We have an integrator asking for a machine that folds and glues flat carton blanks into open trays with hot melt. It goes on one customer's packing line. They make trays by hand today and can't keep up. The line runs one tray only: 280 x 160 mm and 50 high, from a creased, pre-cut blank of 380 x 260 mm in 0.5 mm board, up to 45 g each. They want 20 trays a minute. The integrator expects about six machines a year from us, each built to order.

The trays have to reach a packer at the front, at 650 to 750 mm above the floor, and at least six should be able to wait there if the packer steps away. One person refills blanks from the rear, at most every half hour, without tools. The hall is dry but has paper dust. There is 6 bar air and a 380 V three-phase 16 A socket, and we may draw up to 6.8 kW, glue heating included. The glue equipment has to be inside the machine's own footprint.

Space is tight: 2.7 m long, 1.1 m wide and 2.0 m high as it stands, because it comes in through a doorway. The ceiling services hang at 2.4 m, so nothing we open may go higher than that. Keep it under 500 kg, and let a hand pallet truck get under it. People work right beside it. With the guards shut nobody should be able to reach moving tooling, opening a guard has to stop it, and a power cut must not let anything heavy drop.

**Design reasoning**

**Where the blank has to travel**

Twenty trays a minute gives me 3 s a tray. In that time a blank must leave the stack, get its glue, be folded, be held while the glue grips, and get out of the way. Half an hour between refills means 600 blanks, or 300 mm of stack.

The shortest machine would have the stack right above the folding die. But the plunger needs that same space: its cylinder and guide rods stand on the die's axis up to about 1.6 m. A still blank would also need moving glue guns to lay a bead. So I put the magazine behind the die, 640 mm centre to centre, and let the blank pass under two fixed guns on its way. That costs one more axis, a shuttle with 650 mm of stroke, which starts 10 mm behind the blank.

For the drive I compare a motor and crank with air cylinders. A 125 mm crank with a 375 mm rod, turning once in 3 s, stays within 2 mm of the bottom for only about 0.15 s. I want roughly half a second for the glue, so the crank would have to stop and restart every cycle. A cylinder waits at the bottom as long as I like, and the air is already there. All the forming axes are pneumatic; the outfeed has a motor.

**Four moves and their forces**

The picker is a guided 25 mm cylinder hung under the bed. Four 40 mm cups rise 80 mm, take the lowest blank and pull it down past four lips on to the rails. At 0.6 bar of vacuum a cup can hold 1257 mm² x 0.06 = 75 N. The lips are slotted, so their bite can be set from 2 to 6 mm to suit the board.

The shuttle is a 25 mm rodless cylinder giving 295 N. About 1 kg moves, and reaching 1.3 m/s within 50 mm takes only 17 N. Its carriage runs on a size 15 ball rail, with a shock absorber at each end. The blank slides on polished stainless rails that reach 19 mm under each edge, and stops against the front stops above the die.

The plunger is a 32 mm cylinder with 250 mm of stroke and 483 N downward. Corner folders raise the tabs first, then the wall plates raise the long walls, then the side plates close the glued ends on to the tabs. The gap between the long wall plates is 160.4 mm for a 160 mm tray. At the bottom two opposed presses squeeze the ends against the head with 273 N each, at 3.4 bar. Their pads close after 22 of 25 mm, so the carton stops them and not the cylinder. The head's end faces are phenolic, because hot glue doesn't stick to it.

When the head rises, four sprung strips catch the rim. Four 40 mm vents in the head's floor let air in, so it doesn't suck the tray up with it. The fingers that held the long walls are cut back 3 mm below the rim's final height, and the tray drops 181 mm to the belt.

**Holding the head over the die**

The plunger's axis is 240 mm ahead of the middle of the bridge that carries it. A stalled head therefore twists the bridge with 483 N x 0.24 m = 116 N m. A closed tube is good at this: in 40 x 50 x 4 steel, half the torque to each end gives 58,000 / (2 x 1656 x 4) = 4.4 MPa. Twist in the bridge and bending in the uprights together move the lowered head by roughly a millimetre, and only at a full stall. I weld the frame mostly from 40 x 40 x 4 S235 tube, sawn and drilled. At six a year it needs only a welding fixture. In the tubes, M6 and larger screws get turned bosses or sleeves welded in; only M4 and M5 go into the tube's wall.

A welded frame isn't accurate enough for 0.2 mm of play. So the die is built on two loose bars, shimmed between two 20 mm steel arms, and centred on the head through 12 mm holes round M8 screws. Then both pieces are reamed together and pinned.

Two 12 mm rods in ball bushes keep the head square. They are slim. With the head down they stand 320 mm free, and if one press landed alone its 273 N would push the head aside by several millimetres. One valve feeds both presses, and their throttles must be set so that they land together.

The folding plates, the head and the press pads are milled from 6061. Flat brackets are laser cut. The panels are 1.5 mm sheet, laser cut, and folded on the machine's sides, and the guard is slotted aluminium profile with 6 mm polycarbonate panes. None of this needs a mould.

**Trays out, blanks in, heat below**

The belt runs under the die and out to the front, at 678 mm. A 90 W worm gearmotor turns the 60 mm roller at 47 rpm, about 150 mm/s, so a tray clears its own length in 1.1 s. From the end stop to the landing zone there is 1216 mm, room for seven trays of 160 mm. The beams reach far ahead of their last foot: a 200 N push on the outer roller bends them about 0.7 mm, and the deck rails under the feet give a little too.

The magazine's posts are straight for 510 mm. I rate the lips at 400 N, which is 900 blanks of 45 g, or 45 minutes. The rear post swings out on a gate so that a bundle goes in level. The lid and the hood's back lift as one on two gas struts, and a photocell warns when 80 blanks are left.

A 4 litre melter stands in the base and is filled through a rear hatch. Heated hoses go up through the bed to the guns. The control cabinet hangs in the left side. Most cables run in open ducts, and those to the belt's photocells inside a conveyor beam. The gun tubes are PTFE because they end on hot metal.

**Building it and getting back in**

The frame comes first, then the floor, melter and deck, then the conveyor as a finished unit. The bed with picker and shuttle follows, then the die, then the plunger unit. The die is centred and pinned while its screws are still in reach, and the rails are set to the die. Magazine, cabinet, guard, hood and panels close it. In service, two front doors open on the die, the lid on the magazine, and the laced belt comes off without stripping the rollers.

**Against the brief**

- Rate, 20 a minute: to be tested. The moves take 0.4 + 0.5 + 0.59 + 0.15 = 1.64 s at their set speeds, which leaves 1.36 s for glue, valves and ramps.
- Refill every half hour without tools: met on capacity, 45 minutes, and the lid and the gate's latch open by hand. Clean picking from under a full stack is to be tested.
- Delivery height: met, 678 mm. Waiting trays: met, seven.
- Size: met, 2.44 m long from the conveyor's nose, with its belt fully taken up, to the air unit, 0.98 m wide over the stop button and the isolator handle, and 1.77 m high over the lid hinges.
- Opened height: met, the lid's knee swings up to 2.12 m.
- Mass: met at the design figure of 400 kg; the first machine gets weighed.
- Pallet truck: met, 170 mm under the sills, where lowered forks need about 85 mm.
- Power: met, 5.5 kW for the glue, 0.1 for the belt and 0.12 for the controls, 5.7 kW in all. Glue equipment inside the footprint: met.
- Dust: the cabinet is IP54. Dust on the photocells and cups is to be tested.
- Opening a guard stops it: switches on both doors, the lid and the hatch cut the valves and the motor, and dump the air. The shuttle, picker and presses have valves that spring back, so the air that is left can still drive them to their rest ends. The stopping time is to be tested; if a hand can get there sooner, the guards need locks that hold until all is still.
- Power cut: check valves on both ports trap the plunger's air. Holding its 5 kg takes only 0.7 bar. To be tested with the head up. The picker has no such valves, so its 2 kg may sink by up to 80 mm. That stays open: it must get check valves and a 5/3 valve with a vented centre, like the plunger's, unless the buyer says that this isn't a heavy drop.
- No reach to moving tooling: missed. The guard has no floor, and a hand can come in under it, from the front or from either side, and reach the presses. Before release we must close the front and both sides down to the deck, and lead the belt out through a tunnel too long for an arm to reach the presses.

One trade-off stays: another tray size needs new die parts. For a line with one tray I accept that.

design.py (build123d, millimetres) builds the pieces and their assembly, and ends with product, the parts list, where each made piece names the folder of its shop programs. Part 1 of 7:

FILE: design.py
"""Hot-melt carton tray former: picker, shuttle, plunger, two presses and an outfeed belt."""

import functools
import math

from build123d import *


X, Y, Z = Vector(1, 0, 0), Vector(0, 1, 0), Vector(0, 0, 1)
ON = (Align.CENTER, Align.CENTER, Align.MIN)
CUT = Mode.SUBTRACT

# Metric threads: pitch, tap drill, clearance hole
PITCH = {3: 0.5, 4: 0.7, 5: 0.8, 6: 1, 8: 1.25, 10: 1.5, 16: 2}
CORE = {3: 2.5, 4: 3.3, 5: 4.2, 6: 5, 8: 6.8, 10: 8.5, 16: 14}
CLEAR = {3: 3.4, 4: 4.5, 5: 5.5, 6: 6.6, 8: 9, 10: 11}
LOOSE = {5: 7, 6: 9, 8: 12}  # wide holes under washers, by which the die and the rails are set to the head, and the shuttle cylinder to its ball rail
SINK = 2.24  # countersink over thread diameter, ISO 10642
PIN_FIT = 0.03  # a dowel is so much tight in one piece, and free in the other

# Compressed air: the supply, and behind the presses' regulator
SUPPLY_BAR, PRESS_BAR = 6, 3.4

# Tray and blank
TRAY_X, TRAY_Y, TRAY_H, CARTON = 280, 160, 50, 0.5
BLANK_X, BLANK_Y = TRAY_X + 2 * TRAY_H, TRAY_Y + 2 * TRAY_H
TRAYS, TRAY_PITCH, STACK_H = 7, 188, 150

# Welded frame
WIDTH, LENGTH, HEIGHT, STEP = 880, 1250, 1760, 450
TUBE, TUBE_WALL, TUBE_R, VENT = 40, 4, 5, 4.5
HALF = TUBE / 2
SPAN = WIDTH - 2 * TUBE
LEG_X, POST_Y, REAR_Y = WIDTH / 2 - HALF, STEP + HALF, LENGTH - HALF
LEG_Z, LEG_PLATE_T, CAP_T = 95, 20, 4
FLOOR_Z, DECK_Z, BED_Z, BED_BEAM_H = 210, 600, 975, 80
FLOOR_RAILS_Y, DECK_RAILS_Y = (HALF, POST_Y, 900, REAR_Y), (HALF, 240)
RAIL_HOLE_X, DECK_HOLE_X = 250, 380
UPRIGHT_X, BRIDGE_Z, BRIDGE_H = 390, 1370, 50
BRIDGE_SPAN = 2 * UPRIGHT_X - TUBE
FOOT_D, FOOT_H = 80, 130
SLEEVE_D, WELD_CHAMFER = {8: 14, 10: 18}, 1.2  # sleeves, welded in and dressed flush, keep bolts from crushing the tubes
BOSS_D, BOSS_L, WALL_M = 14, 20, 4  # M6 goes into welded bosses, and only M4 and M5 into a tube's wall

# Panels, deck, floor and bed
PANEL_T, PANEL_LAP, PAN_DEPTH, PANEL_INSET = 1.5, 12, 15, 10
PANEL_HOLE_X = LEG_X - PANEL_INSET
PANEL_X = PANEL_HOLE_X + PANEL_LAP
LOW_HOLES_Z, HIGH_HOLES_Z, MID_HOLES_Z = (202, 572), (622, 947), (622, 895)
LOW_PANEL_Z, HIGH_PANEL_Z, MID_PANEL_Z = (187, 587), (605, 962), (602, 910)
LOW_PAN_Z, PAN_LAP = (187, 593), 15
LOW_PAN_HOLES_Y, HIGH_PAN_HOLES_Y = (HALF + PANEL_INSET, REAR_Y - PANEL_INSET), (POST_Y, REAR_Y - PANEL_INSET)
SPACER_D = 10
DECK_T, DECK_X, DECK_Y = 12, 455, (-12, STEP - 2)
DECK_TOP = DECK_Z + DECK_T
MOTOR_NOTCH_X, MOTOR_NOTCH_Y = (-325, -170), 300
COLLAR_AT, COLLAR_HOLES, COLLAR_T = (-335, 365), (-65, 65), 3
SHELF_X, SHELF_DEPTH, SHELF_LIP, SHELF_T = (212, 455), 175, 35, 2
SHELF_HOLES = ((30, 90), (200, 90))
DECK_WAY, DECK_WAY_D, BEAM_WAY_D, DECK_PILOT, DECK_SLEEVE_WAY = (162.5, 150), 20, 13, 2.5, 16  # the way lies under the conveyor's beam
FLOOR_T, GLAND_HOLE = 2, 25.5
AIRWAY_L, AIRWAY_W, AIRWAY_X, AIRWAY_PITCH = 200, 8, 150, 20  # vents, too narrow for a finger
FLOOR_AIRWAY_Y, REAR_AIRWAY_Z, HATCH_AIRWAY_Z = 200, 240, 840
FLOOR_TOP = FLOOR_Z + FLOOR_T
BED_T, BED_NECK_X, BED_TONGUE_X, BED_TONGUE_Y = 10, 365, 60, 358
BED_TOP = BED_Z + BED_T
HOSE_HOLE, LOOM_HOLE, WAY_D = (345, 560), (280, 540), 50
ARM_T, ARM_H, ARM_LEG_H, ARM_BOLTS_Z = 20, 85, 165, (35, 140)  # the black cantilever arms

# Guard, from 30 x 30 profile with a 6 mm slot
PROFILE, SLOT_W, SLOT_LIP, SLOT_FLOOR, KEY_HOLE = 30, 6.2, 2.2, 5.5, 5.5
P2 = PROFILE / 2
GUARD_X, GUARD_FRONT_Y, GUARD_REAR_Y, GUARD_Z = 420, -35, STEP - P2, 980  # on the posts' axes
END_CAP_T, PANE_T, PANE_REACH = 2, 6, 6.5  # a pane ends PANE_REACH from a profile's axis, and has room to grow
LOW_RAIL_Z, SIDE_RAIL_Z, TOP_RAIL_Z = GUARD_Z + P2, BED_Z + ARM_H + P2, HEIGHT - P2
ARM_FRONT_STUD_Z, ARM_REAR_STUD_Z, TOP_BAR_BOLT_X = 1020, 1100, 300
GUARD_DEPTH, GUARD_MID_Y = GUARD_REAR_Y - GUARD_FRONT_Y, (GUARD_REAR_Y + GUARD_FRONT_Y) / 2
DOOR_GAP = 2
DOOR_W, DOOR_H = GUARD_X - P2 - 2 * DOOR_GAP, TOP_RAIL_Z - LOW_RAIL_Z - PROFILE - 2 * DOOR_GAP
DOOR_X, DOOR_Z = DOOR_GAP + DOOR_W / 2, (TOP_RAIL_Z + LOW_RAIL_Z) / 2
STILE_X, DOOR_RAIL_Z = DOOR_W / 2 - P2, DOOR_H / 2 - P2
LEAF_W, LEAF_H, LEAF_T, LEAF_HOLE = 29, 38, 7, P2 + DOOR_GAP / 2
HINGE_X, HINGE_Y, HINGES_Z = GUARD_X - LEAF_HOLE, GUARD_FRONT_Y - P2 - LEAF_T, (1137, 1645)
HANDLE_Z, HANDLE_PITCH, FOOT_T = 1500, 100, 7
DISPLAY_AT, DISPLAY_HOLES, START_AT, STOP_AT, BUTTON_HOLE = (335, 1440), 35, (305, 1350), (370, 1350), 22.5
SWITCH_X, SWITCH_HOLE, SWITCH_REACH, TARGET_Z, BUTTON_DEPTH, DRIVER_WAY = 22, 11, 47, 1061, 45, 9.5
DOOR_STOP_T, DOOR_STOP_X, DOOR_STOP_HOLE_X, DOOR_STOP_REACH = 4, (44, 90), 67, 40
STILE_HOLE = 22  # from a stile's ends

# Hood
HOOD_T, HOOD_R, HOOD_FLANGE, HOOD_SLOPE, KNEE_Z, SEAM_Z = 5, 5, 55, 54, 1480, 1400
TOP_Z = HEIGHT - HOOD_T
HOOD_REAR_Y = LENGTH - HOOD_T
CREST_Y = HOOD_REAR_Y - (TOP_Z - KNEE_Z) / math.tan(math.radians(HOOD_SLOPE))
HOOD_FLANGE_Y, HOOD_HOLE_X, HOOD_RELIEF = 500, 408, 5
HOOD_FOOT_Y, ROOF_HOLES_Y = (600, 1190), (540, 660)
VALVES_Y, VALVE_HOLES, VALVE_PITCH = 565, (110, 30), 28

# The lid and the hood's back lift as one, on a frame and two gas struts
LID_Y, LID_AXIS_Z, LID_GAP, LID_HINGES_X, LID_OPEN = 700, HEIGHT + LEAF_T, 2, (120, 340), 62
RIB_X, RIB_T, RIB_H, RIB_R, LID_BAR_T = 375, 10, 30, 6, 15
RIB_HOLES_Y, LID_HOLE_Z, BACK_HOLES_Z = (790, 990), 1440, (1130, 1260)
LID_RAILS_Z, LID_RAIL_HOLES_X = (1009, SEAM_Z - 15), (HANDLE_PITCH / 2, 250)
LID_BAR_L, HINGE_BAR_Y, LID_RAIL_Y = 2 * RIB_X - RIB_T, LID_Y + LID_GAP + RIB_H / 2, HOOD_REAR_Y - RIB_H / 2
LID_SWITCH_X, LID_SWITCH_Y = -150, LID_RAIL_Y - 13 - SWITCH_REACH  # at the free edge, 930 from the hinge
STRUT_ANCHOR, STRUT_EYE, STRUT_D, STRUT_ROD, STRUT_BARREL, STRUT_PIN = (790, 1708), (1085, 1675), 18, 8, 212, (10, 20)
STRUT_X = RIB_X - RIB_T / 2 - STRUT_PIN[1] / 2
STRUT_L = math.dist(STRUT_ANCHOR, STRUT_EYE)
LID_AXIS = Vector(0, LID_Y, LID_AXIS_Z)
STRUT_STROKE = (LID_AXIS + (Vector(0, *STRUT_EYE) - LID_AXIS).rotate(Axis.X, LID_OPEN) - Vector(0, *STRUT_ANCHOR)).length - STRUT_L
ROOF_ARM_X, ROOF_ARM_T, ROOF_ARM_H, ROOF_ARM_HOLES_Y = 379, 10, 80, (590, 680)

# Die
DIE_Y, RAIL_Z, DIE_PLAY = 230, 1095, 0.2
GAP_X, GAP_Y = TRAY_X / 2 + DIE_PLAY, TRAY_Y / 2 + DIE_PLAY
WALL_T, WALL_W, WALL_Z, WALL_HOLE_X, WALL_HOLE_Z, LEAD_IN = 20, 160, (1005, 1078), 50, 1020, 10
BAR_T, BAR_H, BAR_BOLTS_Z = 20, 60, (15, 45)
SHIM_T, SET_PIN_D, SET_PIN_L, BAR_PIN_DEPTH = 2, 6, 32, 12  # the shims take up the welded frame's width
BAR_Y, BAR_TOP, BAR_X = GAP_Y + WALL_T + BAR_T / 2, BED_Z + BAR_H, UPRIGHT_X + HALF - SHIM_T
FINGER_X, FINGER_W, FINGER_T, FINGER_Z, FINGER_HOLES_Z = 72, 15, 10, 870, (983, 997)
FINGER_SETBACK, FINGER_LEAD = 0.4, (1.5, 10)  # behind the wall plate, so that no step catches a tray
FINGER_RELIEF, FINGER_RELIEF_Z = 3, (912, 922)  # the stripped tray falls free
STRIPPER_X, STRIPPER_W, STRIPPER_T, STRIPPER_ANGLE, STRIPPER_LEG, STRIPPER_FOOT = 30, 12, 0.5, 24, 61, 12
STRIPPER_TOP, STRIPPER_HOLES_Z = 1003, (985, 997)
SIDE_T, SIDE_W, SIDE_Z, SIDE_HOLE_Y = 15, 150, (918, 1057), 50
HOLDER_X, HOLDER_W, HOLDER_EAR, HOLDER_DROP, EAR_SLOT_X, EAR_SLOT = GAP_X + SIDE_T, 90, 20, 30, 76, 16
FOLDER_Y, FOLDER_W, FOLDER_Z, FOLDER_HOLE_Y, FOLDER_HOLE_Z = 102, 36, (1036, 1093), 10, 1045
FOLDER_RAMP = (12, 6)  # lifts the edge of a sagging blank
CATCHER_X, CATCHER_W, CATCHER_HOLE_X, CATCHER_HOLE_Z = 161, 70, 11, 1024

# Presses
PRESS_STROKE, PAD_T, PAD_W, PAD_Z = 25, 20, 180, (864, 909)
HORN_L, HORN_GAP, HORN_LEAD = 10, TRAY_Y + 0.6, 8  # the pad's horns square the long walls
PRESS_CLOSE = 22  # the glued lap stops a pad here, with stroke in hand
PAD_X = TRAY_X / 2 + PRESS_CLOSE
PRESS_ARM_T, PRESS_ARM_W, PRESS_HOLES = 10, 80, (25, 12)
PRESS_BODY, PRESS_ROD, PRESS_YOKE_T, YOKE_GAP = (112, 49, 97), 20, 12, 3
PRESS_X = PAD_X + PAD_T + PRESS_ARM_T + PRESS_YOKE_T + YOKE_GAP
PRESS_PLATE_T, PRESS_PLATE_W, PRESS_BOLTS_X, PRESS_BOLT_Y = 10, 73, (15, 58), 24
PRESS_Z = BED_Z - PRESS_PLATE_T - PRESS_BODY[1] / 2

# Plunger
PLUNGER_STROKE, BARREL, BARREL_L, BARREL_BOLT, BARREL_SPIGOT = 250, 45, 344, 32.5, 30  # ISO 15552, bore 32
BACK_W, BACK_T, BACK_Z, BACK_BOLTS_X, BACK_PIN_X = 280, 15, (1190, 1395), (40, 110), 70
BASE_W, BASE_T, BASE_TOP, BASE_NOSE, BASE_BOLT_X, BASE_R = 190, 25, 1250, 35, 50, 10
BASE_REACH = STEP - BACK_T - DIE_Y
GUSSET_T, GUSSET_L, GUSSET_H, GUSSET_FOOT_HOLES, GUSSET_BACK_HOLES = 12, 160, 135, (25, 125), (20, 75)
GUSSET_X = BASE_W / 2 - GUSSET_T / 2
SLIP = 0.02  # play of a bored seat
ROD_D, ROD_X, ROD_L, ROD_SEAT, ROD_RECESS = 12, 63, 460, 8, (11, 6.5)
BUSH_D, BUSH_L = 21, 30  # linear bush LM12UU
HOUSING_D, HOUSING_FLANGE_D, HOUSING_FLANGE_T, HOUSING_BOLT_Y, HOUSING_LIP = 30, 54, 8, 21, 4
SPIGOT_D, SPIGOT_L, ROD_WAY = 28, 4, 14
HEAD_Z, HEAD_H, ANVIL_T, ANVIL_HOLE_Y = 1110, 46, 8, 45
HEAD_X, HEAD_Y = TRAY_X - 4 * CARTON - 2 * ANVIL_T, TRAY_Y - 2 * CARTON
HEAD_POCKETS = [(87, 0, 58, 124), (-87, 0, 58, 124), (0, 50, 96, 24), (0, -50, 96, 24)]  # x, y, length, width
HEAD_FLOOR, POCKET_R, GROOVE_R, GROOVE_DEPTH, HEAD_VENT_D, HEAD_VENT_Y, HEAD_RECESS = 8, 8, 12, 8, 40, 35, (15, 9)
YOKE_L, YOKE_W, YOKE_T, YOKE_R, YOKE_HOLES, DOWEL_D, DOWEL_DEPTH = 160, 64, 20, 6, (35, 20), 8, 15
YOKE_Z = HEAD_Z + HEAD_H

# Glue guns
GUN_X, GUN_Z, GUN_HOLE_X, GUN_HOLE_Z = 165, 1105, 10, 1150
GUN_BAR_L, GUN_BAR_T, GUN_BAR_H, GUN_BAR_HOLE_X = 380, 10, 25, 100
GUN_BAR_Z = BACK_Z[0] + GUN_BAR_H / 2
HANGER_W, HANGER_T = 40, 6
GUN_PORT_Y, GUN_PORT_Z, ELBOW_NOSE = -24, 97, 24
ELBOW_AT = (GUN_X, STEP - HANGER_T + GUN_PORT_Y, 1290)
CELL_PITCH, SIGHT_D = 25.4, 9
CELL_BRACKET_W, CELL_BRACKET_T, BLANK_CELL_Y = 36, 5, 485

# Blank rails
RAIL_X, RAIL_W, RAIL_T, RAIL_Y = 206, 50, 6, (55, 1030)
RAIL_POSTS_Y, RAIL_SPACERS_Y, POST_D = (540, 700, 960), (DIE_Y - 60, DIE_Y + 60), 16
RAIL_UNDER = RAIL_Z - RAIL_T
EDGE_W, EDGE_T, STOP_Y, STOP_HOLE_Y = 30, 5, DIE_Y - BLANK_Y / 2, 76
FLARE, FLARE_Y = 4, (685, 730)  # the guides open out under the magazine
HOLD_DOWN_Y, HOLD_DOWN_W, HOLD_DOWN_T = (450, 720), 44, 2
SLIDE_X, SLIDE_W, SLIDE_Y, SLIDE_POSTS_Y = 70, 25, (335, 1030), (510, 960)

# Shuttle
SHUTTLE_STROKE, CARRIAGE_Y, CARRIAGE, CARRIAGE_T, CARRIAGE_Z = 650, 1110, 100, 12, 1043
TRACK_Y = CARRIAGE_Y - SHUTTLE_STROKE / 2
WAY_X, WAY_L, WAY_PITCH, WAY_HOLES, BLOCK_HOLES = -30, 760, 60, 13, 13  # ball rail of size 15
WAY_THREAD, WAY_CLEAR, WAY_RECESS = 8, 5.8, (10, 6)  # the rail is tapped M5 from below; ISO 273 coarse holes take up the error in its pitch
RISER_W, RISER_H, RISER_BOLTS_Y, RISER_THREAD = 20, 30, (-270, -90, 210, 330), 13
RODLESS_X, RODLESS_L, RODLESS_BOLT, SLIDER_HOLE_Y = 22, 850, (12, 411), 35
PUSHER_T, PUSHER_HOLES_Y = 5, (-42, -25)
PUSHER_Y = DIE_Y + BLANK_Y / 2 + SHUTTLE_STROKE
BUFFER_Y, BUFFER_W, BUFFER_T, BUFFER_HOLE_X = 400, 30, 15, 8

# Magazine and picker
MAG_Y, STACK_Z, STACK_PLAY = 870, 1170, 1
MAG_POST_W, MAG_POST_T, MAG_TOP_Z, MAG_HOLE = 40, 15, 1720, 10
MAG_BAR_W, MAG_BAR_H, MAG_BAR_Z, MAG_BAR_L, MAG_END_HOLE = 25, 30, 1485, 550, 8
MAG_FACE_X, MAG_FACE_Y = BLANK_X / 2 + STACK_PLAY, BLANK_Y / 2 + STACK_PLAY
MAG_BAR_X, MAG_BAR_Y = (face + MAG_POST_T + MAG_BAR_W / 2 for face in (MAG_FACE_X, MAG_FACE_Y))
PILLAR_D, PILLAR_X = 25, 260
POST_FLARE, POST_BEVEL = (40, 10), (12, 4)  # lead-ins for a bundle
STOCK_CELL_Z = STACK_Z + 40  # warns at 80 blanks
CORNER_T, CORNER_HOLES_Y, GATE_X, GATE_OPEN, GATE_LIFT, GATE_BORE = 10, (-58, -30), (-245, 310), 110, 1, 14
LATCH_X, LATCH_PIN, LATCH_STROKE = 228, 5, 7
SILL, SILL_POST_X = 20, 105
GATE_POST_Z, GATE_BUSH_D, GATE_BUSH_L = STACK_Z + SILL + 2, GATE_BORE - 0.05, GATE_LIFT + MAG_BAR_H + 0.3
LIP_T, LIP_REACH, LIP_SLOT = 4, 5, 4
PICKER_STROKE, PICKER_BODY, PICKER_YOKE_T, PICKER_HOLES = 80, (93, 42, 135), 10, (20, 14)
CUP_AT, CUP_D, CUP_H, CUP_GIVE, HOLDER_L = (112, 50), 40, 22, 1, 41
STEM_D, STEM_WALL, STEM_WAY, CUP_PLATE_T, VENTURI_AT = 16, 4, 22, 8, (0, 50)
CUP_PLATE_Z = BED_Z - PICKER_BODY[2] - YOKE_GAP - PICKER_YOKE_T - PICKER_STROKE
CUP_Z = STACK_Z + CUP_GIVE - PICKER_STROKE - CUP_H
STEM_L = CUP_Z - HOLDER_L - CUP_PLATE_Z
JUNCTION_AT, JUNCTION_HOLE_Y, SOCKETS_X, SOCKETS_Z = (335, 1130), 35, (-27, -9, 9, 27), (14, 36)

# Conveyor
BEAM_W, BEAM_H, BEAM_WALL, BEAM_R, BEAM_X = 25, 70, 4, 5, 175  # BEAM_X: the outer face
ROLLER_D, ROLLER_L, ROLLER_FLAT, CROWN, IDLER_Y, DRIVE_Y = 60, 320, 140, 0.5, -1050, 390
ROLLER_Z, BEAM_SETBACK = DECK_TOP + BEAM_H / 2, 52
BELT_Y, BELT_SPAN, BELT_W, BELT_T = (IDLER_Y + DRIVE_Y) / 2, DRIVE_Y - IDLER_Y, 290, 1.5
BEAM_L = BELT_SPAN - 2 * BEAM_SETBACK
BELT_TOP = ROLLER_Z + ROLLER_D / 2 + BELT_T
BEARING, NECK_D, SHAFT_D, SHAFT_END = (15, 35, 14), 20, 14, 258  # 2202-2RS, which bears 1.5 degrees of skew as the belt is tracked; the reducer's 14 bore
CENTRE_DEPTH = 4  # 60 degree centre holes
KEY_W, KEY_L, KEY_DEPTH, KEY_X = 5, 30, 3, 230  # DIN 6885
BLOCK_T, BLOCK_NOSE, BLOCK_TAIL, BLOCK_R, BLOCK_BOLTS, BLOCK_RECESS = 20, 35, 125, 5, (70, 95), (14.5, 8.5)
TAKE_UP = (4, 18)  # a roller's travel in and out
BLOCK_SLOT = (BLOCK_BOLTS[0] - TAKE_UP[0], BLOCK_BOLTS[1] + TAKE_UP[1])
NIP_R, NIP_L, NIP_H, NIP_HOLE = ROLLER_D / 2 + 3, 45, 60, (38, 22)
FIXED_SEAT = (BEARING[1] - 0.02, BEARING[2])  # diameter and depth; the bearing by the reducer is pressed in
FLOATING_SEAT = (BEARING[1] + 0.02, BEARING[2] + 0.6)  # the others slide, and take up the welded frame's width
RELIEF_D, RELIEF_DEPTH, SHAFT_WAY = 28, 2, 22  # a fitting sleeve reaches the inner ring through the shaft's way
MOTOR_PLATE_T, REDUCER_HOLE, MOTOR_BOLT = 6, 23, (78, 22)
TIE, TIES_Y, TIE_HOLE_X, SLIDER_T, SLIDER_SETBACK = 30, (-900, -510, -120, 240), 100, 5, 38
LUG_X, LUG_T, JACK_X, JACK_Y, JACK_L = 192, 8, 187, -913, 45
GUIDE_X, GUIDE_T, GUIDE_H, GUIDE_Z, GUIDE_Y = 144, 6, 25, 702, (-1060, 330)
BRACKETS_Y, BRACKET_T, BRACKET_W, BRACKET_Z, BRACKET_HOLE = (-840, -90, 210), 12, 20, (627, 720), 10
BRACKET_SLOT = (-16, 32)
PIN_D, PIN_L, TRAY_CELLS_Y, LEAD_SETBACK = 10, 62, (-790, -45), 40
DROP_Y, DROP_W, DROP_LEAN, DROP_LEG, DROP_HOLE, DROP_T = 250, 60, 11, 112, 15, 2
END_STOP_Y, END_STOP_T, END_STOP_HOLES_Y = -1066, 4, (-1040, -1025)

# Control cabinet, in the left side; what is in it is placed from the middle of its mounting plate, with x toward the machine's front
CABINET_AT, CABINET_W, CABINET_H, CABINET_Y, CABINET_WALL = (-308, 905, 777), 600, 300, (-152, 13), 1.5
CABINET_DOOR_T, CABINET_HINGE, CABINET_HINGE_Z, CABINET_BOLTS = 15, (307, -160), 100, (255, (-62, -7))
BAY_T, BAY_W, BAY_H, BAY_HOLES, EARTH_AT = 3, 560, 270, (265, 120), (-208, -122)
DIN_L, DIN_Z, DIN_HOLES_X = 520, (-72, 65), (-245, 0, 245)  # EN 60715, 35 x 7.5
DIN_UNITS = {"Isolator": [(-225, 0)], "Terminal row": [(-125, 0), (175, 0)], "Motor breaker": [(-25, 0)], "Contactor": [(25, 0), (75, 0)], "Melter breaker": [(-220, 1)],
             "Supply breaker": [(-180, 1)], "Power supply": [(-145, 1)], "Controller": [(-15, 1)], "Safety relay": [(102, 1)]}  # x and rail
DIN_SIZES = {"Isolator": (54, 85, 70), "Terminal row": (130, 60, 42), "Motor breaker": (45, 90, 85), "Contactor": (45, 78, 86), "Melter breaker": (54, 85, 70),
             "Supply breaker": (18, 85, 70), "Power supply": (40, 124, 113), "Controller": (200, 100, 75), "Safety relay": (22.5, 100, 115)}
ISOLATOR_X, (MAINS_X, FIELD_X) = DIN_UNITS["Isolator"][0][0], [x for x, _ in DIN_UNITS["Terminal row"]]
ENTRY_Y, ENTRY_WINDOW, ENTRY_PITCH = -25, (115, 30), 14  # the cables come in under their terminals
CABINET, GLAND_AT = Pos(*CABINET_AT) * Rot(0, 0, -90), (CABINET_AT[0] + ENTRY_Y, CABINET_AT[1] - ISOLATOR_X)
BOARD_AT, BOARD_L, BOARD_W, BOARD_T, BOARD_HOLES, STANDOFF = (185, DIN_Z[1]), 130, 70, 1.6, (60, 30), 15

# Cable ducts and rear fittings
DUCT_W, DUCT_H, DUCT_WALL, DUCT_LIP, LONG_DUCT, SHORT_DUCT, DUCT_END = 40, 30, 1.5, 5, 550, 200, 30
UPRIGHT_DUCT_Z, BEAM_DUCT_Z, BRIDGE_DUCT_X, BED_DUCTS_Y = 1365, 925, 260, (700, 910)
AIR_UNIT_AT, UNIT_HOLE, UNIT_WAY_D = (-335, 450), 35, 40
CONSOLE_AT, CONSOLE_W, CONSOLE_H = (-110, 490), 180, 100  # the melter's, in a window of the rear panel
HATCH_HANDLE_Z, HATCH_TARGET_AT = 800, (18, 909)
STUD_AT, FRAME_STUD_Y, STUD_L, STUD_FLANGE_T = (320, 330), 300, 12, 0.8  # earth studs
PLUG_AT, PLUG_ANGLE = (1120, 1135, 30), 50


def about(size, centre=0):
    return (centre - size / 2, centre + size / 2)


def mid(span):
    return sum(span) / 2


def size(span):
    return span[1] - span[0]


def both(*values):
    """Each value on both sides of zero."""
    return [side * v for side in (1, -1) for v in values]


def grid(xs, ys, zs):
    """All points with these coordinates; each is one number or several."""
    xs, ys, zs = ([v] if isinstance(v, (int, float)) else v for v in (xs, ys, zs))
    return [(x, y, z) for x in xs for y in ys for z in zs]


def less(values, datum):
    return [v - datum for v in values]


def seats(points, way):
    """A place at each point, with its z along way."""
    return [Plane(origin=point, z_dir=way).location for point in points]


# Features, used inside BuildPart


def block(x, y, z, mode=Mode.ADD):
    with Locations((mid(x), mid(y), mid(z))):
        Box(abs(size(x)), abs(size(y)), abs(size(z)), mode=mode)


def pegs(d, points, way, length, mode=Mode.ADD):
    with Locations(*seats(points, way)):
        Cylinder(d / 2, length, align=ON, mode=mode)


def holes(d, points, way, depth):
    pegs(d, points, way, depth, CUT)


def drilled(d, points, way, depth):
    """Blind holes that end in the drill's point."""
    holes(d, points, way, depth)
    with Locations(*seats([Vector(p) + way * depth for p in points], way)):
        Cone(d / 2, 0, 0.3 * d, align=ON, mode=CUT)


def tapped(m, points, way, depth):
    """Blind threads; the tap drill goes three pitches deeper."""
    drilled(CORE[m], points, way, depth + 3 * PITCH[m])
    holes(m, points, way, depth)


def sunk(m, points, way, depth):
    """Clearance holes for countersunk screws."""
    holes(CLEAR[m], points, way, depth)
    with Locations(*seats(points, way)):
        Cone(SINK * m / 2, m / 2, (SINK - 1) * m / 2, align=ON, mode=CUT)


def plate(plane, outline, thickness, radius=0, mode=Mode.ADD):
    """An outline in that plane, extruded along its normal."""
    with BuildSketch(plane) as sketch:
        Polygon(*outline, align=None)
        if radius:
            fillet(sketch.vertices(), radius)
    extrude(sketch.sketch, thickness, dir=plane.z_dir, mode=mode)


def rectangle(u, v):
    return [(u[0], v[0]), (u[1], v[0]), (u[1], v[1]), (u[0], v[1])]


def slots(plane, centres, length, width, depth, angle=0):
    with BuildSketch(plane) as sketch:
        with Locations(*centres):
            SlotOverall(length, width, rotation=angle)
    extrude(sketch.sketch, depth, mode=CUT)


def airways(plane, first, depth):
    slots(plane, [(x, first + k * AIRWAY_PITCH) for x in both(AIRWAY_X) for k in range(4)], AIRWAY_L, AIRWAY_W, depth)


def turned(profile, mode=Mode.ADD):
    """A profile of (radius, z), revolved about z."""
    with BuildSketch(Plane.XZ) as sketch:
        Polygon(*profile, align=None)
    revolve(sketch.sketch, Axis.Z, mode=mode)


def tube(plane, span, w=TUBE, h=TUBE, wall=TUBE_WALL, r=TUBE_R):
    with BuildSketch(plane.offset(span[0])) as sketch:
        RectangleRounded(w, h, r)
        RectangleRounded(w - 2 * wall, h - 2 * wall, r - wall, mode=CUT)
    extrude(sketch.sketch, size(span))


def bent(start, heading, up, t, r, run, width):
    """Sheet that leaves start along heading, t thick toward up, and width along heading x up.
    run: straight length, angle, straight length, ...; a positive angle bends toward up."""
    point, way, lower, upper = Vector(0, 0), X, [], []
    for k, value in enumerate(run):
        normal = Z.cross(way)
        if k % 2:
            centre = point + normal * (t + r if value > 0 else -r)
            for side, first in ((lower, point), (upper, point + normal * t)):
                side.append(Edge.make_three_point_arc(*(centre + (first - centre).rotate(Axis.Z, value * f) for f in (0, 0.5, 1))))
            point, way = lower[-1] @ 1, way.rotate(Axis.Z, value)
        elif value:
            for side, first in ((lower, point), (upper, point + normal * t)):
                side.append(Edge.make_line(first, first + way * value))
            point += way * value
    ends = [Edge.make_line(lower[k] @ f, upper[k] @ f) for k, f in ((0, 0), (-1, 1))]
    plane = Plane(origin=start, x_dir=heading, z_dir=heading.cross(up))
    extrude(plane * Face(Wire(lower + upper + ends)), width, dir=plane.z_dir)


def flange(start, end, up, t, r, height):
    """A square flange on the edge from start to end; seen from up, the sheet lies to the right of it."""
    edge = Vector(end) - Vector(start)
    bent(start, up.cross(edge.normalized()), up, t, r, (0, 90, height - t - r), edge.length)


# Frame


def leg(top, heights):
    """A corner leg; the panels screw to its -y and +x faces."""
    with BuildPart() as part:
        tube(Plane.XY, (0, top - LEG_Z))
        holes(WALL_M, grid(-PANEL_INSET, -HALF, less(heights, LEG_Z)), Y, TUBE_WALL)
        holes(WALL_M, grid(HALF, PANEL_INSET, less(heights, LEG_Z)), -X, TUBE_WALL)
    return part.part


def make_front_leg():
    return leg(DECK_Z, LOW_HOLES_Z)


def make_rear_leg():
    return leg(BED_Z, LOW_HOLES_Z + HIGH_HOLES_Z)


def make_leg_plate():
    with BuildPart() as part:
        plate(Plane.XY, rectangle(about(TUBE), about(TUBE)), LEG_PLATE_T, TUBE_R)
        holes(16, [(0, 0, 0)], Z, LEG_PLATE_T)
    return part.part


def make_mid_post():
    """Drilled through from front to back, so that it serves on either side."""
    with BuildPart() as part:
        tube(Plane.XY, (0, BED_Z - CAP_T - FLOOR_Z))
        holes(WALL_M, grid(-PANEL_INSET, -HALF, less(MID_HOLES_Z, FLOOR_Z)), Y, TUBE)
        holes(WALL_M, grid(HALF, 0, less(HIGH_HOLES_Z, FLOOR_Z)), -X, TUBE_WALL)
    return part.part


def make_post_cap():
    with BuildPart() as part:
        plate(Plane.XY, rectangle(about(TUBE), about(TUBE)), CAP_T, TUBE_R)
    return part.part


def side_member(length):
    with BuildPart() as part:
        tube(Plane.XZ, about(length))
        holes(VENT, [(0, 0, -HALF)], Z, TUBE_WALL)
    return part.part


def make_sill():
    return side_member(LENGTH - 2 * TUBE)


def make_step_rail():
    return side_member(STEP - TUBE)


def make_side_rail():
    return side_member(REAR_Y - POST_Y - TUBE)


def duct_holes(length, centre=0):
    return about(length - 2 * DUCT_END, centre)


def cross_member(height, duct_z=()):
    with BuildPart() as part:
        tube(Plane.YZ, about(SPAN), h=height)
        holes(BOSS_D, grid(both(RAIL_HOLE_X), 0, height / 2), -Z, TUBE_WALL)
        holes(5, grid(0, both(SWITCH_HOLE), -height / 2), Z, TUBE_WALL)  # they vent the tube in welding, and take the hatch's switch
        if duct_z:
            holes(WALL_M, grid(duct_holes(LONG_DUCT), HALF, duct_z), -Y, TUBE_WALL)
    return part.part


def make_cross_rail():
    return cross_member(TUBE)


def make_bed_beam():
    return cross_member(BED_BEAM_H, BEAM_DUCT_Z - BED_Z + BED_BEAM_H / 2)


def make_deck_rail():
    with BuildPart() as part:
        tube(Plane.YZ, about(SPAN))
        holes(BOSS_D, grid(both(DECK_HOLE_X), 0, HALF), -Z, TUBE_WALL)
        holes(SLEEVE_D[8], grid(both(LUG_X), 0, HALF), -Z, TUBE)
    return part.part


def make_upright():
    with BuildPart() as part:
        tube(Plane.XY, (0, TOP_Z - BED_Z))
        holes(SLEEVE_D[10], grid(-HALF, 0, ARM_BOLTS_Z), X, TUBE)
        holes(WALL_M, grid(0, HALF, duct_holes(LONG_DUCT, UPRIGHT_DUCT_Z - BED_Z)), -Y, TUBE_WALL)
    return part.part


def make_bridge():
    with BuildPart() as part:
        tube(Plane.YZ, about(BRIDGE_SPAN), h=BRIDGE_H)
        holes(SLEEVE_D[10], grid(both(*BACK_BOLTS_X), -HALF, 0), Y, TUBE)
        holes(SET_PIN_D + PIN_FIT, grid(both(BACK_PIN_X), -HALF, 0), Y, TUBE_WALL)
        holes(WALL_M, grid(duct_holes(SHORT_DUCT, BRIDGE_DUCT_X), HALF, 0), -Y, TUBE_WALL)
    return part.part


def make_top_bar():
    with BuildPart() as part:
        tube(Plane.YZ, about(BRIDGE_SPAN))
        holes(WALL_M, grid(both(RAIL_HOLE_X), 0, HALF), -Z, TUBE_WALL)
        holes(CLEAR[5], grid(both(TOP_BAR_BOLT_X), -HALF, TOP_RAIL_Z - TOP_Z + HALF), Y, TUBE_WALL)
        holes(DRIVER_WAY, grid(both(TOP_BAR_BOLT_X), HALF, TOP_RAIL_Z - TOP_Z + HALF), -Y, TUBE_WALL)
    return part.part


def make_roof_arm():
    """Carries the roof, and anchors a gas strut under the lid. Origin: under the roof, on the upright's rear face."""
    root, eye = STEP + TUBE, 12
    y, z, step = STRUT_ANCHOR[0] - root, STRUT_ANCHOR[1] - TOP_Z, LID_Y - 8 - root
    with BuildPart() as part:
        plate(Plane.YZ.offset(-ROOF_ARM_T / 2), [(0, 0), (step, 0), (step, z + eye), (y + eye, z + eye), (y + eye, z - eye), (0, -ROOF_ARM_H)], ROOF_ARM_T)
        holes(8, [(-ROOF_ARM_T / 2, y, z)], X, ROOF_ARM_T)
        tapped(5, grid(0, less(ROOF_ARM_HOLES_Y, root), 0), -Z, 13)
    return part.part


def sleeve(d, bore, length, edge=0.3):
    with BuildPart() as part:
        Cylinder(d / 2, length, align=ON)
        chamfer(part.edges().filter_by(GeomType.CIRCLE), edge)
        holes(bore, [(0, 0, 0)], Z, length)
    return part.part


def bolt_sleeve(m, length):
    return sleeve(SLEEVE_D[m], CLEAR[m], length, WELD_CHAMFER)


def make_frame_sleeve():
    return bolt_sleeve(10, TUBE)


def make_deck_sleeve():
    return bolt_sleeve(8, TUBE + DECK_T)


def make_beam_sleeve():
    return bolt_sleeve(8, BEAM_W)


def make_thread_boss():
    return sleeve(BOSS_D, 6, BOSS_L, WELD_CHAMFER)


def make_cantilever_arm():
    """Carries the die and the guard ahead of the uprights. Origin: under the upright's axis."""
    front = GUARD_FRONT_Y + P2 - POST_Y
    with BuildPart() as part:
        plate(Plane.YZ.offset(-ARM_T / 2), [(front, 0), (HALF, 0), (HALF, ARM_LEG_H), (-HALF, ARM_LEG_H), (-HALF, ARM_H), (front, ARM_H)], ARM_T)
        holes(10, grid(-ARM_T / 2, 0, ARM_BOLTS_Z), X, ARM_T)
        holes(LOOSE[8], grid(-ARM_T / 2, less(both(BAR_Y), POST_Y - DIE_Y), BAR_BOLTS_Z), X, ARM_T)
        holes(SET_PIN_D - PIN_FIT, grid(-ARM_T / 2, less(both(BAR_Y), POST_Y - DIE_Y), mid(BAR_BOLTS_Z)), X, ARM_T)
        tapped(6, [(0, front, ARM_FRONT_STUD_Z - BED_Z), (0, -HALF, ARM_REAR_STUD_Z - BED_Z)], Y, 16)
    return part.part


# Panels, deck, floor and bed


def panel_holes(span, heights, y=0):
    return grid(both(PANEL_HOLE_X), y, less(heights, mid(span)))


def flat_panel(span, heights, more=(), airway_z=None, window=None):
    """Lies on y = 0 with its face toward -y. more: further holes as (diameter, points)."""
    with BuildPart() as part:
        plate(Plane.XZ, rectangle(about(2 * PANEL_X), about(size(span))), PANEL_T, 2)
        for d, points in [(CLEAR[WALL_M], panel_holes(span, heights)), *more]:
            holes(d, points, -Y, PANEL_T)
        if airway_z:
            airways(Plane.XZ, airway_z - mid(span), PANEL_T)
        if window:
            plate(Plane.XZ, window, PANEL_T, 2, CUT)
    return part.part


def make_front_panel():
    return flat_panel(LOW_PANEL_Z, LOW_HOLES_Z)


def make_mid_panel():
    return flat_panel(MID_PANEL_Z, MID_HOLES_Z)


def make_rear_panel():
    x, z = -AIR_UNIT_AT[0], AIR_UNIT_AT[1] - mid(LOW_PANEL_Z)
    window = rectangle(about(CONSOLE_W + 6, -CONSOLE_AT[0]), about(CONSOLE_H + 6, CONSOLE_AT[1] - mid(LOW_PANEL_Z)))
    return flat_panel(LOW_PANEL_Z, LOW_HOLES_Z, [(UNIT_WAY_D, [(x, 0, z)]), (CLEAR[5], grid(x, 0, about(2 * UNIT_HOLE, z)))], REAR_AIRWAY_Z, window)


def make_fill_hatch():
    screws = grid(both(HANDLE_PITCH / 2), 0, HATCH_HANDLE_Z - mid(HIGH_PANEL_Z)) + grid(about(2 * SWITCH_HOLE, -HATCH_TARGET_AT[0]), 0, HATCH_TARGET_AT[1] - mid(HIGH_PANEL_Z))
    return flat_panel(HIGH_PANEL_Z, HIGH_HOLES_Z, [(CLEAR[5], screws)], HATCH_AIRWAY_Z)


def pan_holes(ys, span, heights, x):
    return grid(x, less(ys, mid(ys)), less(heights, mid(span)))


def pan(ys, span, heights, windows=()):
    """A side panel with four returned edges, which stand on x = 0."""
    face = rectangle(about(size(ys) + 2 * PAN_LAP - 4 * PANEL_T), about(size(span) - 4 * PANEL_T))
    corners = [(PAN_DEPTH, y, z) for y, z in face]
    with BuildPart() as part:
        plate(Plane.YZ.offset(PAN_DEPTH - PANEL_T), face, PANEL_T)
        for start, end in zip(corners, corners[1:] + corners[:1]):
            flange(start, end, -X, PANEL_T, PANEL_T, PAN_DEPTH)
        holes(CLEAR[WALL_M], pan_holes(ys, span, heights, PAN_DEPTH), -X, PANEL_T)
        for window in windows:
            plate(Plane.YZ.offset(PAN_DEPTH - PANEL_T), window, PANEL_T, mode=CUT)
    return part.part


def make_lower_side_panel():
    return pan(LOW_PAN_HOLES_Y, LOW_PAN_Z, LOW_HOLES_Z)


def make_upper_side_panel():
    return pan(HIGH_PAN_HOLES_Y, HIGH_PANEL_Z, HIGH_HOLES_Z)


def make_cabinet_panel():
    """The upper panel on the left, with a window for the cabinet and its hinges."""
    y, z = mid(HIGH_PAN_HOLES_Y) - CABINET_AT[1], CABINET_AT[2] - mid(HIGH_PANEL_Z)
    hinges = [rectangle((y, y + CABINET_HINGE[0] + 22), about(44, z + level)) for level in both(CABINET_HINGE_Z)]
    return pan(HIGH_PAN_HOLES_Y, HIGH_PANEL_Z, HIGH_HOLES_Z, [rectangle(about(CABINET_W + 4, y), about(CABINET_H + 4, z)), *hinges])


def make_panel_spacer():
    return sleeve(SPACER_D, CLEAR[WALL_M], PAN_DEPTH - PANEL_T)


def deck_pilots():
    return [(SHELF_X[0] + x, y, DECK_T) for x, y in SHELF_HOLES] + [(COLLAR_AT[0], COLLAR_AT[1] + y, DECK_T) for y in COLLAR_HOLES]


def make_deck():
    with BuildPart() as part:
        plate(Plane.XY, rectangle(about(2 * DECK_X), DECK_Y), DECK_T, 4)
        plate(Plane.XY, rectangle(MOTOR_NOTCH_X, (MOTOR_NOTCH_Y, DECK_Y[1] + 20)), DECK_T, 8, CUT)
        sunk(6, grid(both(DECK_HOLE_X), DECK_RAILS_Y, DECK_T), -Z, DECK_T)
        holes(DECK_SLEEVE_WAY, grid(both(LUG_X), DECK_RAILS_Y, DECK_T), -Z, DECK_T)
        holes(DECK_PILOT, deck_pilots(), -Z, DECK_T)
        holes(DECK_WAY_D, [(*DECK_WAY, DECK_T)], -Z, DECK_T)
    return part.part


def make_shelf():
    lip = SHELF_LIP - 2 * SHELF_T
    with BuildPart() as part:
        bent((0, SHELF_DEPTH, SHELF_LIP), -Z, X, SHELF_T, SHELF_T, (lip, 90, size(SHELF_X) - 4 * SHELF_T, 90, lip), SHELF_DEPTH)
        holes(CLEAR[4], [(x, y, 0) for x, y in SHELF_HOLES], Z, SHELF_T)
    return part.part


def make_motor_collar():
    """Closes the deck's notch round the reducer."""
    with BuildPart() as part:
        plate(Plane.XY, [(-10, -85), (132, -85), (132, -34), (74, -34), (74, 67), (180, 67), (180, 83), (-10, 83)], COLLAR_T, 1)
        holes(CLEAR[4], grid(0, COLLAR_HOLES, 0), Z, COLLAR_T)
    return part.part


def make_floor_plate():
    with BuildPart() as part:
        plate(Plane.XY, rectangle(about(SPAN - 4), (2, LENGTH - 2)), FLOOR_T, 3)
        holes(CLEAR[6], grid(both(RAIL_HOLE_X), FLOOR_RAILS_Y, 0), Z, FLOOR_T)
        holes(GLAND_HOLE, [(*GLAND_AT, 0)], Z, FLOOR_T)
        airways(Plane.XY, FLOOR_AIRWAY_Y, FLOOR_T)
    return part.part


def make_bay_plate():
    """The cabinet's mounting plate. Origin: on its front face."""
    with BuildPart() as part:
        plate(Plane.XZ.offset(-BAY_T), rectangle(about(BAY_W), about(BAY_H)), BAY_T, 2)
        holes(CLEAR[6], grid(both(BAY_HOLES[0]), 0, both(BAY_HOLES[1])), Y, BAY_T)
        holes(4, grid(DIN_HOLES_X, 0, DIN_Z) + [(EARTH_AT[0], 0, EARTH_AT[1])], Y, BAY_T)
        holes(3, grid(about(2 * BOARD_HOLES[0], BOARD_AT[0]), 0, about(2 * BOARD_HOLES[1], BOARD_AT[1])), Y, BAY_T)
    return part.part


def make_valve_board():
    with BuildPart() as part:
        block(about(BOARD_L), about(BOARD_W), (0, BOARD_T))
        holes(3.2, grid(both(BOARD_HOLES[0]), both(BOARD_HOLES[1]), 0), Z, BOARD_T)
    return part.part


def rail_post_points():
    return grid(both(RAIL_X), RAIL_POSTS_Y, 0) + grid(both(SLIDE_X), SLIDE_POSTS_Y, 0)


def sill_post_points(z):
    return grid(both(SILL_POST_X), MAG_Y + MAG_FACE_Y + SILL / 2, z)


def cabinet_bolt_points(z):
    return grid(less(CABINET_BOLTS[1], -CABINET_AT[0]), about(2 * CABINET_BOLTS[0], CABINET_AT[1]), z)


def make_bed():
    """Carries the feeder and the magazine. Origin: under the magazine's middle."""
    half = [(BED_TONGUE_X, BED_TONGUE_Y), (BED_TONGUE_X, STEP), (BED_NECK_X, STEP), (BED_NECK_X, STEP + TUBE + 6), (WIDTH / 2, STEP + TUBE + 6), (WIDTH / 2, LENGTH)]
    outline = [(x, y - MAG_Y) for x, y in half + [(-x, y) for x, y in reversed(half)]]

    def here(points, z=0):
        return [(x, y - MAG_Y, z) for x, y, _ in points]

    with BuildPart() as part:
        plate(Plane.XY, outline, BED_T, 3)
        holes(WAY_D, here(grid(both(HOSE_HOLE[0]), HOSE_HOLE[1], 0) + grid(both(LOOM_HOLE[0]), LOOM_HOLE[1], 0)), Z, BED_T)
        holes(STEM_WAY, grid(both(CUP_AT[0]), both(CUP_AT[1]), 0), Z, BED_T)
        holes(CLEAR[8], grid(both(PILLAR_X), both(MAG_BAR_Y), 0), Z, BED_T)
        holes(CLEAR[6], here(grid(both(RAIL_HOLE_X), (POST_Y, REAR_Y), 0) + rail_post_points() + grid(WAY_X, less(RISER_BOLTS_Y, -TRACK_Y), 0)), Z, BED_T)
        holes(LOOSE[5], here(grid(less(both(RODLESS_BOLT[0]), -RODLESS_X), less(both(RODLESS_BOLT[1]), -TRACK_Y), 0)), Z, BED_T)
        holes(CLEAR[5], here(grid(less(both(BUFFER_HOLE_X), -WAY_X), less(both(BUFFER_Y), -TRACK_Y), 0)), Z, BED_T)
        holes(CLEAR[5], here(grid(JUNCTION_AT[0], less(both(JUNCTION_HOLE_Y), -JUNCTION_AT[1]), 0)), Z, BED_T)
        holes(5, here(grid(both(HOOD_HOLE_X), HOOD_FOOT_Y, 0)), Z, BED_T)
        holes(CLEAR[6], here(sill_post_points(0) + cabinet_bolt_points(0)), Z, BED_T)
        holes(5, here(grid(about(2 * SWITCH_HOLE, LID_SWITCH_X), LID_SWITCH_Y, 0)), Z, BED_T)
        holes(4, here(grid(JUNCTION_AT[0], [y for duct in BED_DUCTS_Y for y in duct_holes(SHORT_DUCT, duct)], 0)), Z, BED_T)
        sunk(6, grid(both(PICKER_HOLES[1]), both(PICKER_HOLES[0]), BED_T), -Z, BED_T)
    return part.part


# Guard


def profile_outline():
    """The 30 x 30 section: four T-slots round a core for M6."""
    lip = P2 - SLOT_LIP
    slot = [(3.5, SLOT_FLOOR), (8, 10), (8, lip), (SLOT_W / 2, lip), (SLOT_W / 2, P2)]
    side = [(-x, y) for x, y in reversed(slot)] + slot + [(P2 - 2, P2), (P2 - 0.6, P2 - 0.6), (P2, P2 - 2)]
    return [(x * c - y * s, x * s + y * c) for c, s in ((1, 0), (0, -1), (-1, 0), (0, 1)) for x, y in side][::-1]


def profile(span, threaded=False, across_x=(), across_y=()):
    """A length of profile along z. The cross holes let a key reach the screws that lie in its slots."""
    with BuildPart() as part:
        plate(Plane.XY.offset(span[0]), profile_outline(), size(span))
        holes(CORE[6], [(0, 0, span[0])], Z, size(span))
        if threaded:
            holes(6, [(0, 0, span[0])], Z, 16)
            holes(6, [(0, 0, span[1])], -Z, 16)
        if across_x:
            holes(KEY_HOLE, grid(-P2, 0, across_x), X, PROFILE)
        if across_y:
            holes(KEY_HOLE, grid(0, -P2, across_y), Y, PROFILE)
    return part.part


def make_front_post():
    span = less((GUARD_Z + END_CAP_T, HEIGHT - END_CAP_T), GUARD_Z)
    return profile(span, False, less((LOW_RAIL_Z, TOP_RAIL_Z), GUARD_Z), less((ARM_FRONT_STUD_Z, SIDE_RAIL_Z, TOP_RAIL_Z), GUARD_Z))


def make_rear_post():
    foot = BED_Z + ARM_H
    return profile((0, HEIGHT - END_CAP_T - foot), False, [TOP_RAIL_Z - foot], less((SIDE_RAIL_Z, ARM_REAR_STUD_Z, TOP_RAIL_Z), foot))


def make_guard_cross_rail():
    return profile(about(2 * GUARD_X - PROFILE), True)


def make_guard_side_rail():
    return profile(about(GUARD_DEPTH - PROFILE), True)


def make_door_rail():
    return profile(about(DOOR_W - 2 * END_CAP_T), across_x=both(STILE_X))


def make_door_stile():
    length = DOOR_H - 2 * PROFILE
    return profile(about(length), True, across_y=about(length - 2 * STILE_HOLE))

def make_door_stop():
    """Both doors shut against its ears, clear of the switches between them. Origin: on the rail's slot."""
    (inner, outer), root = DOOR_STOP_X, P2 - 1
    half = [(outer, -root), (outer, DOOR_STOP_REACH), (inner, DOOR_STOP_REACH), (inner, root)]
    with BuildPart() as part:
        plate(Plane.XZ.offset(-DOOR_STOP_T), half + [(-x, z) for x, z in reversed(half)], DOOR_STOP_T, 4)
        holes(CLEAR[5], grid(both(DOOR_STOP_HOLE_X, *about(2 * SWITCH_HOLE, SWITCH_X)), 0, 0), Y, DOOR_STOP_T)
    return part.part


def make_door_pane():
    with BuildPart() as part:
        block(about(2 * (STILE_X - PANE_REACH)), about(PANE_T), (SLOT_FLOOR - DOOR_RAIL_Z, DOOR_RAIL_Z - PANE_REACH))
    return part.part


def side_pane(cutouts=()):
    """Origin: on the lower rail's axis. cutouts: (diameter, points)."""
    with BuildPart() as part:
        block(about(PANE_T), about(GUARD_DEPTH - 2 * PANE_REACH), (SLOT_FLOOR, TOP_RAIL_Z - SIDE_RAIL_Z - PANE_REACH))
        for d, points in cutouts:
            holes(d, [(-PANE_T / 2, y - GUARD_MID_Y, z - SIDE_RAIL_Z) for y, z in points], X, PANE_T)
    return part.part


def make_left_pane():
    return side_pane()


def control_holes():
    screws = [(DISPLAY_AT[0] + y, DISPLAY_AT[1] + z) for y in both(DISPLAY_HOLES) for z in both(DISPLAY_HOLES)]
    return [(BUTTON_HOLE, [START_AT, STOP_AT, DISPLAY_AT]), (CLEAR[4], screws)]


def make_right_pane():
    return side_pane(control_holes())


def make_roof_pane():
    x, y, cut = GUARD_X - PANE_REACH, GUARD_DEPTH / 2 - PANE_REACH, 20  # the corners clear the posts
    with BuildPart() as part:
        plate(Plane.XY, [(x, y - cut), (x - cut, y), (cut - x, y), (-x, y - cut), (-x, cut - y), (cut - x, -y), (x - cut, -y), (x, cut - y)], PANE_T)
    return part.part


# Hood


def hood_side(side):
    """side: 1 right, -1 left. Origin: on the bed, in the outer face, at the front edge of the uprights."""
    inset, slope = HOOD_T + HOOD_R, math.tan(math.radians(HOOD_SLOPE / 2))
    rear, top = HOOD_REAR_Y - STEP - inset, TOP_Z - BED_TOP - inset
    knee = KNEE_Z - BED_TOP - inset * math.tan(math.radians(45 - HOOD_SLOPE / 2))
    rim = [(HOOD_FLANGE_Y - STEP, inset), (rear, inset), (rear, knee), (CREST_Y - STEP - inset * slope, top), (HOOD_FLANGE_Y - STEP, top)]
    corners = [Vector(0, y, z) for y, z in rim][::side]
    x = side * (HOOD_HOLE_X - WIDTH / 2)
    with BuildPart() as part:
        plate(Plane.YZ.offset(min(0, -side * HOOD_T)), [(2, inset), *rim[1:-1], (2, top)], HOOD_T)
        for start, end in zip(corners, corners[1:]):
            relief = (end - start).normalized() * HOOD_RELIEF
            flange(start + relief, end - relief, X * -side, HOOD_T, HOOD_R, HOOD_FLANGE)
        holes(CLEAR[6], grid(x, less(HOOD_FOOT_Y, STEP), 0), Z, HOOD_T)
        holes(CLEAR[6], grid(x, less(ROOF_HOLES_Y, STEP), TOP_Z - BED_TOP), -Z, HOOD_T)
    return part.part


def make_right_hood_side():
    return hood_side(1)


def make_left_hood_side():
    return hood_side(-1)


def make_hood_back():
    with BuildPart() as part:
        plate(Plane.XZ.offset(-HOOD_T), rectangle(about(WIDTH - 10), (2, SEAM_Z - BED_TOP)), HOOD_T, 3)
        holes(CLEAR[6], grid(both(RIB_X), 0, less(BACK_HOLES_Z, BED_TOP)) + grid(both(*LID_RAIL_HOLES_X), 0, less(LID_RAILS_Z, BED_TOP)), Y, HOOD_T)
    return part.part


def make_lid():
    """Lies on the ribs, and carries no load. Origin: under the hinge line."""
    first, second = (HOOD_R * math.tan(math.radians(a / 2)) for a in (HOOD_SLOPE, 90 - HOOD_SLOPE))
    slant = (TOP_Z - KNEE_Z) / math.sin(math.radians(HOOD_SLOPE))
    run = (CREST_Y - LID_Y - LID_GAP - first, -HOOD_SLOPE, slant - first - second, HOOD_SLOPE - 90, KNEE_Z - SEAM_Z - 4 - second)
    with BuildPart() as part:
        bent((5 - WIDTH / 2, LID_GAP, 0), Y, Z, HOOD_T, HOOD_R, run, WIDTH - 10)
        holes(CLEAR[6], grid(both(*LID_HINGES_X), LEAF_HOLE, 0) + grid(both(RIB_X), less(RIB_HOLES_Y, LID_Y), 0), Z, HOOD_T)
        holes(CLEAR[6], grid(both(RIB_X), HOOD_REAR_Y - LID_Y, LID_HOLE_Z - TOP_Z), Y, HOOD_T)
    return part.part


def lid_frame_holes(x):
    """Where the hinge bar and the two rails are screwed to a rib."""
    return grid(x, about(RIB_H / 2, HINGE_BAR_Y), TOP_Z - LID_BAR_T / 2) + grid(x, about(RIB_H / 2, LID_RAIL_Y), LID_RAILS_Z)


def make_lid_rib():
    """Follows the inside of the hood. Origin: under the hinge line."""
    crest, knee = (RIB_H * math.tan(math.radians(a / 2)) for a in (HOOD_SLOPE, 90 - HOOD_SLOPE))
    front, foot, inner = LID_Y + LID_GAP, LID_RAILS_Z[0] - LID_BAR_T / 2, HOOD_REAR_Y - RIB_H
    outline = [(front, TOP_Z), (CREST_Y, TOP_Z), (HOOD_REAR_Y, KNEE_Z), (HOOD_REAR_Y, foot), (inner, foot), (inner, KNEE_Z - knee), (CREST_Y - crest, TOP_Z - RIB_H), (front, TOP_Z - RIB_H)]

    def here(points):
        return [(x, y - LID_Y, z - TOP_Z) for x, y, z in points]

    with BuildPart() as part:
        plate(Plane.YZ.offset(-RIB_T / 2), [(y - LID_Y, z - TOP_Z) for y, z in outline], RIB_T, RIB_R)
        holes(CLEAR[5], here(lid_frame_holes(-RIB_T / 2)), X, RIB_T)
        holes(8, here([(-RIB_T / 2, *STRUT_EYE)]), X, RIB_T)
        tapped(5, here(grid(0, RIB_HOLES_Y, TOP_Z)), -Z, 13)
        tapped(5, here(grid(0, HOOD_REAR_Y, (LID_HOLE_Z, *BACK_HOLES_Z))), -Y, 13)
    return part.part


def lid_bar():
    """Lies between the ribs. Used inside BuildPart."""
    block(about(LID_BAR_L), about(RIB_H), about(LID_BAR_T))
    for side in (1, -1):
        tapped(5, grid(side * LID_BAR_L / 2, about(RIB_H / 2), 0), X * -side, 13)


def make_hinge_bar():
    with BuildPart() as part:
        lid_bar()
        holes(5, grid(both(*LID_HINGES_X), LID_Y + LEAF_HOLE - HINGE_BAR_Y, -LID_BAR_T / 2), Z, LID_BAR_T)
    return part.part


def make_lid_rail():
    """Stiffens an edge of the hood's back; the lower one carries the handle and the switch's magnet."""
    with BuildPart() as part:
        lid_bar()
        tapped(5, grid(both(*LID_RAIL_HOLES_X), RIB_H / 2, 0), -Y, 13)
        holes(5, grid(about(2 * SWITCH_HOLE, LID_SWITCH_X), 0, -LID_BAR_T / 2), Z, LID_BAR_T)
    return part.part
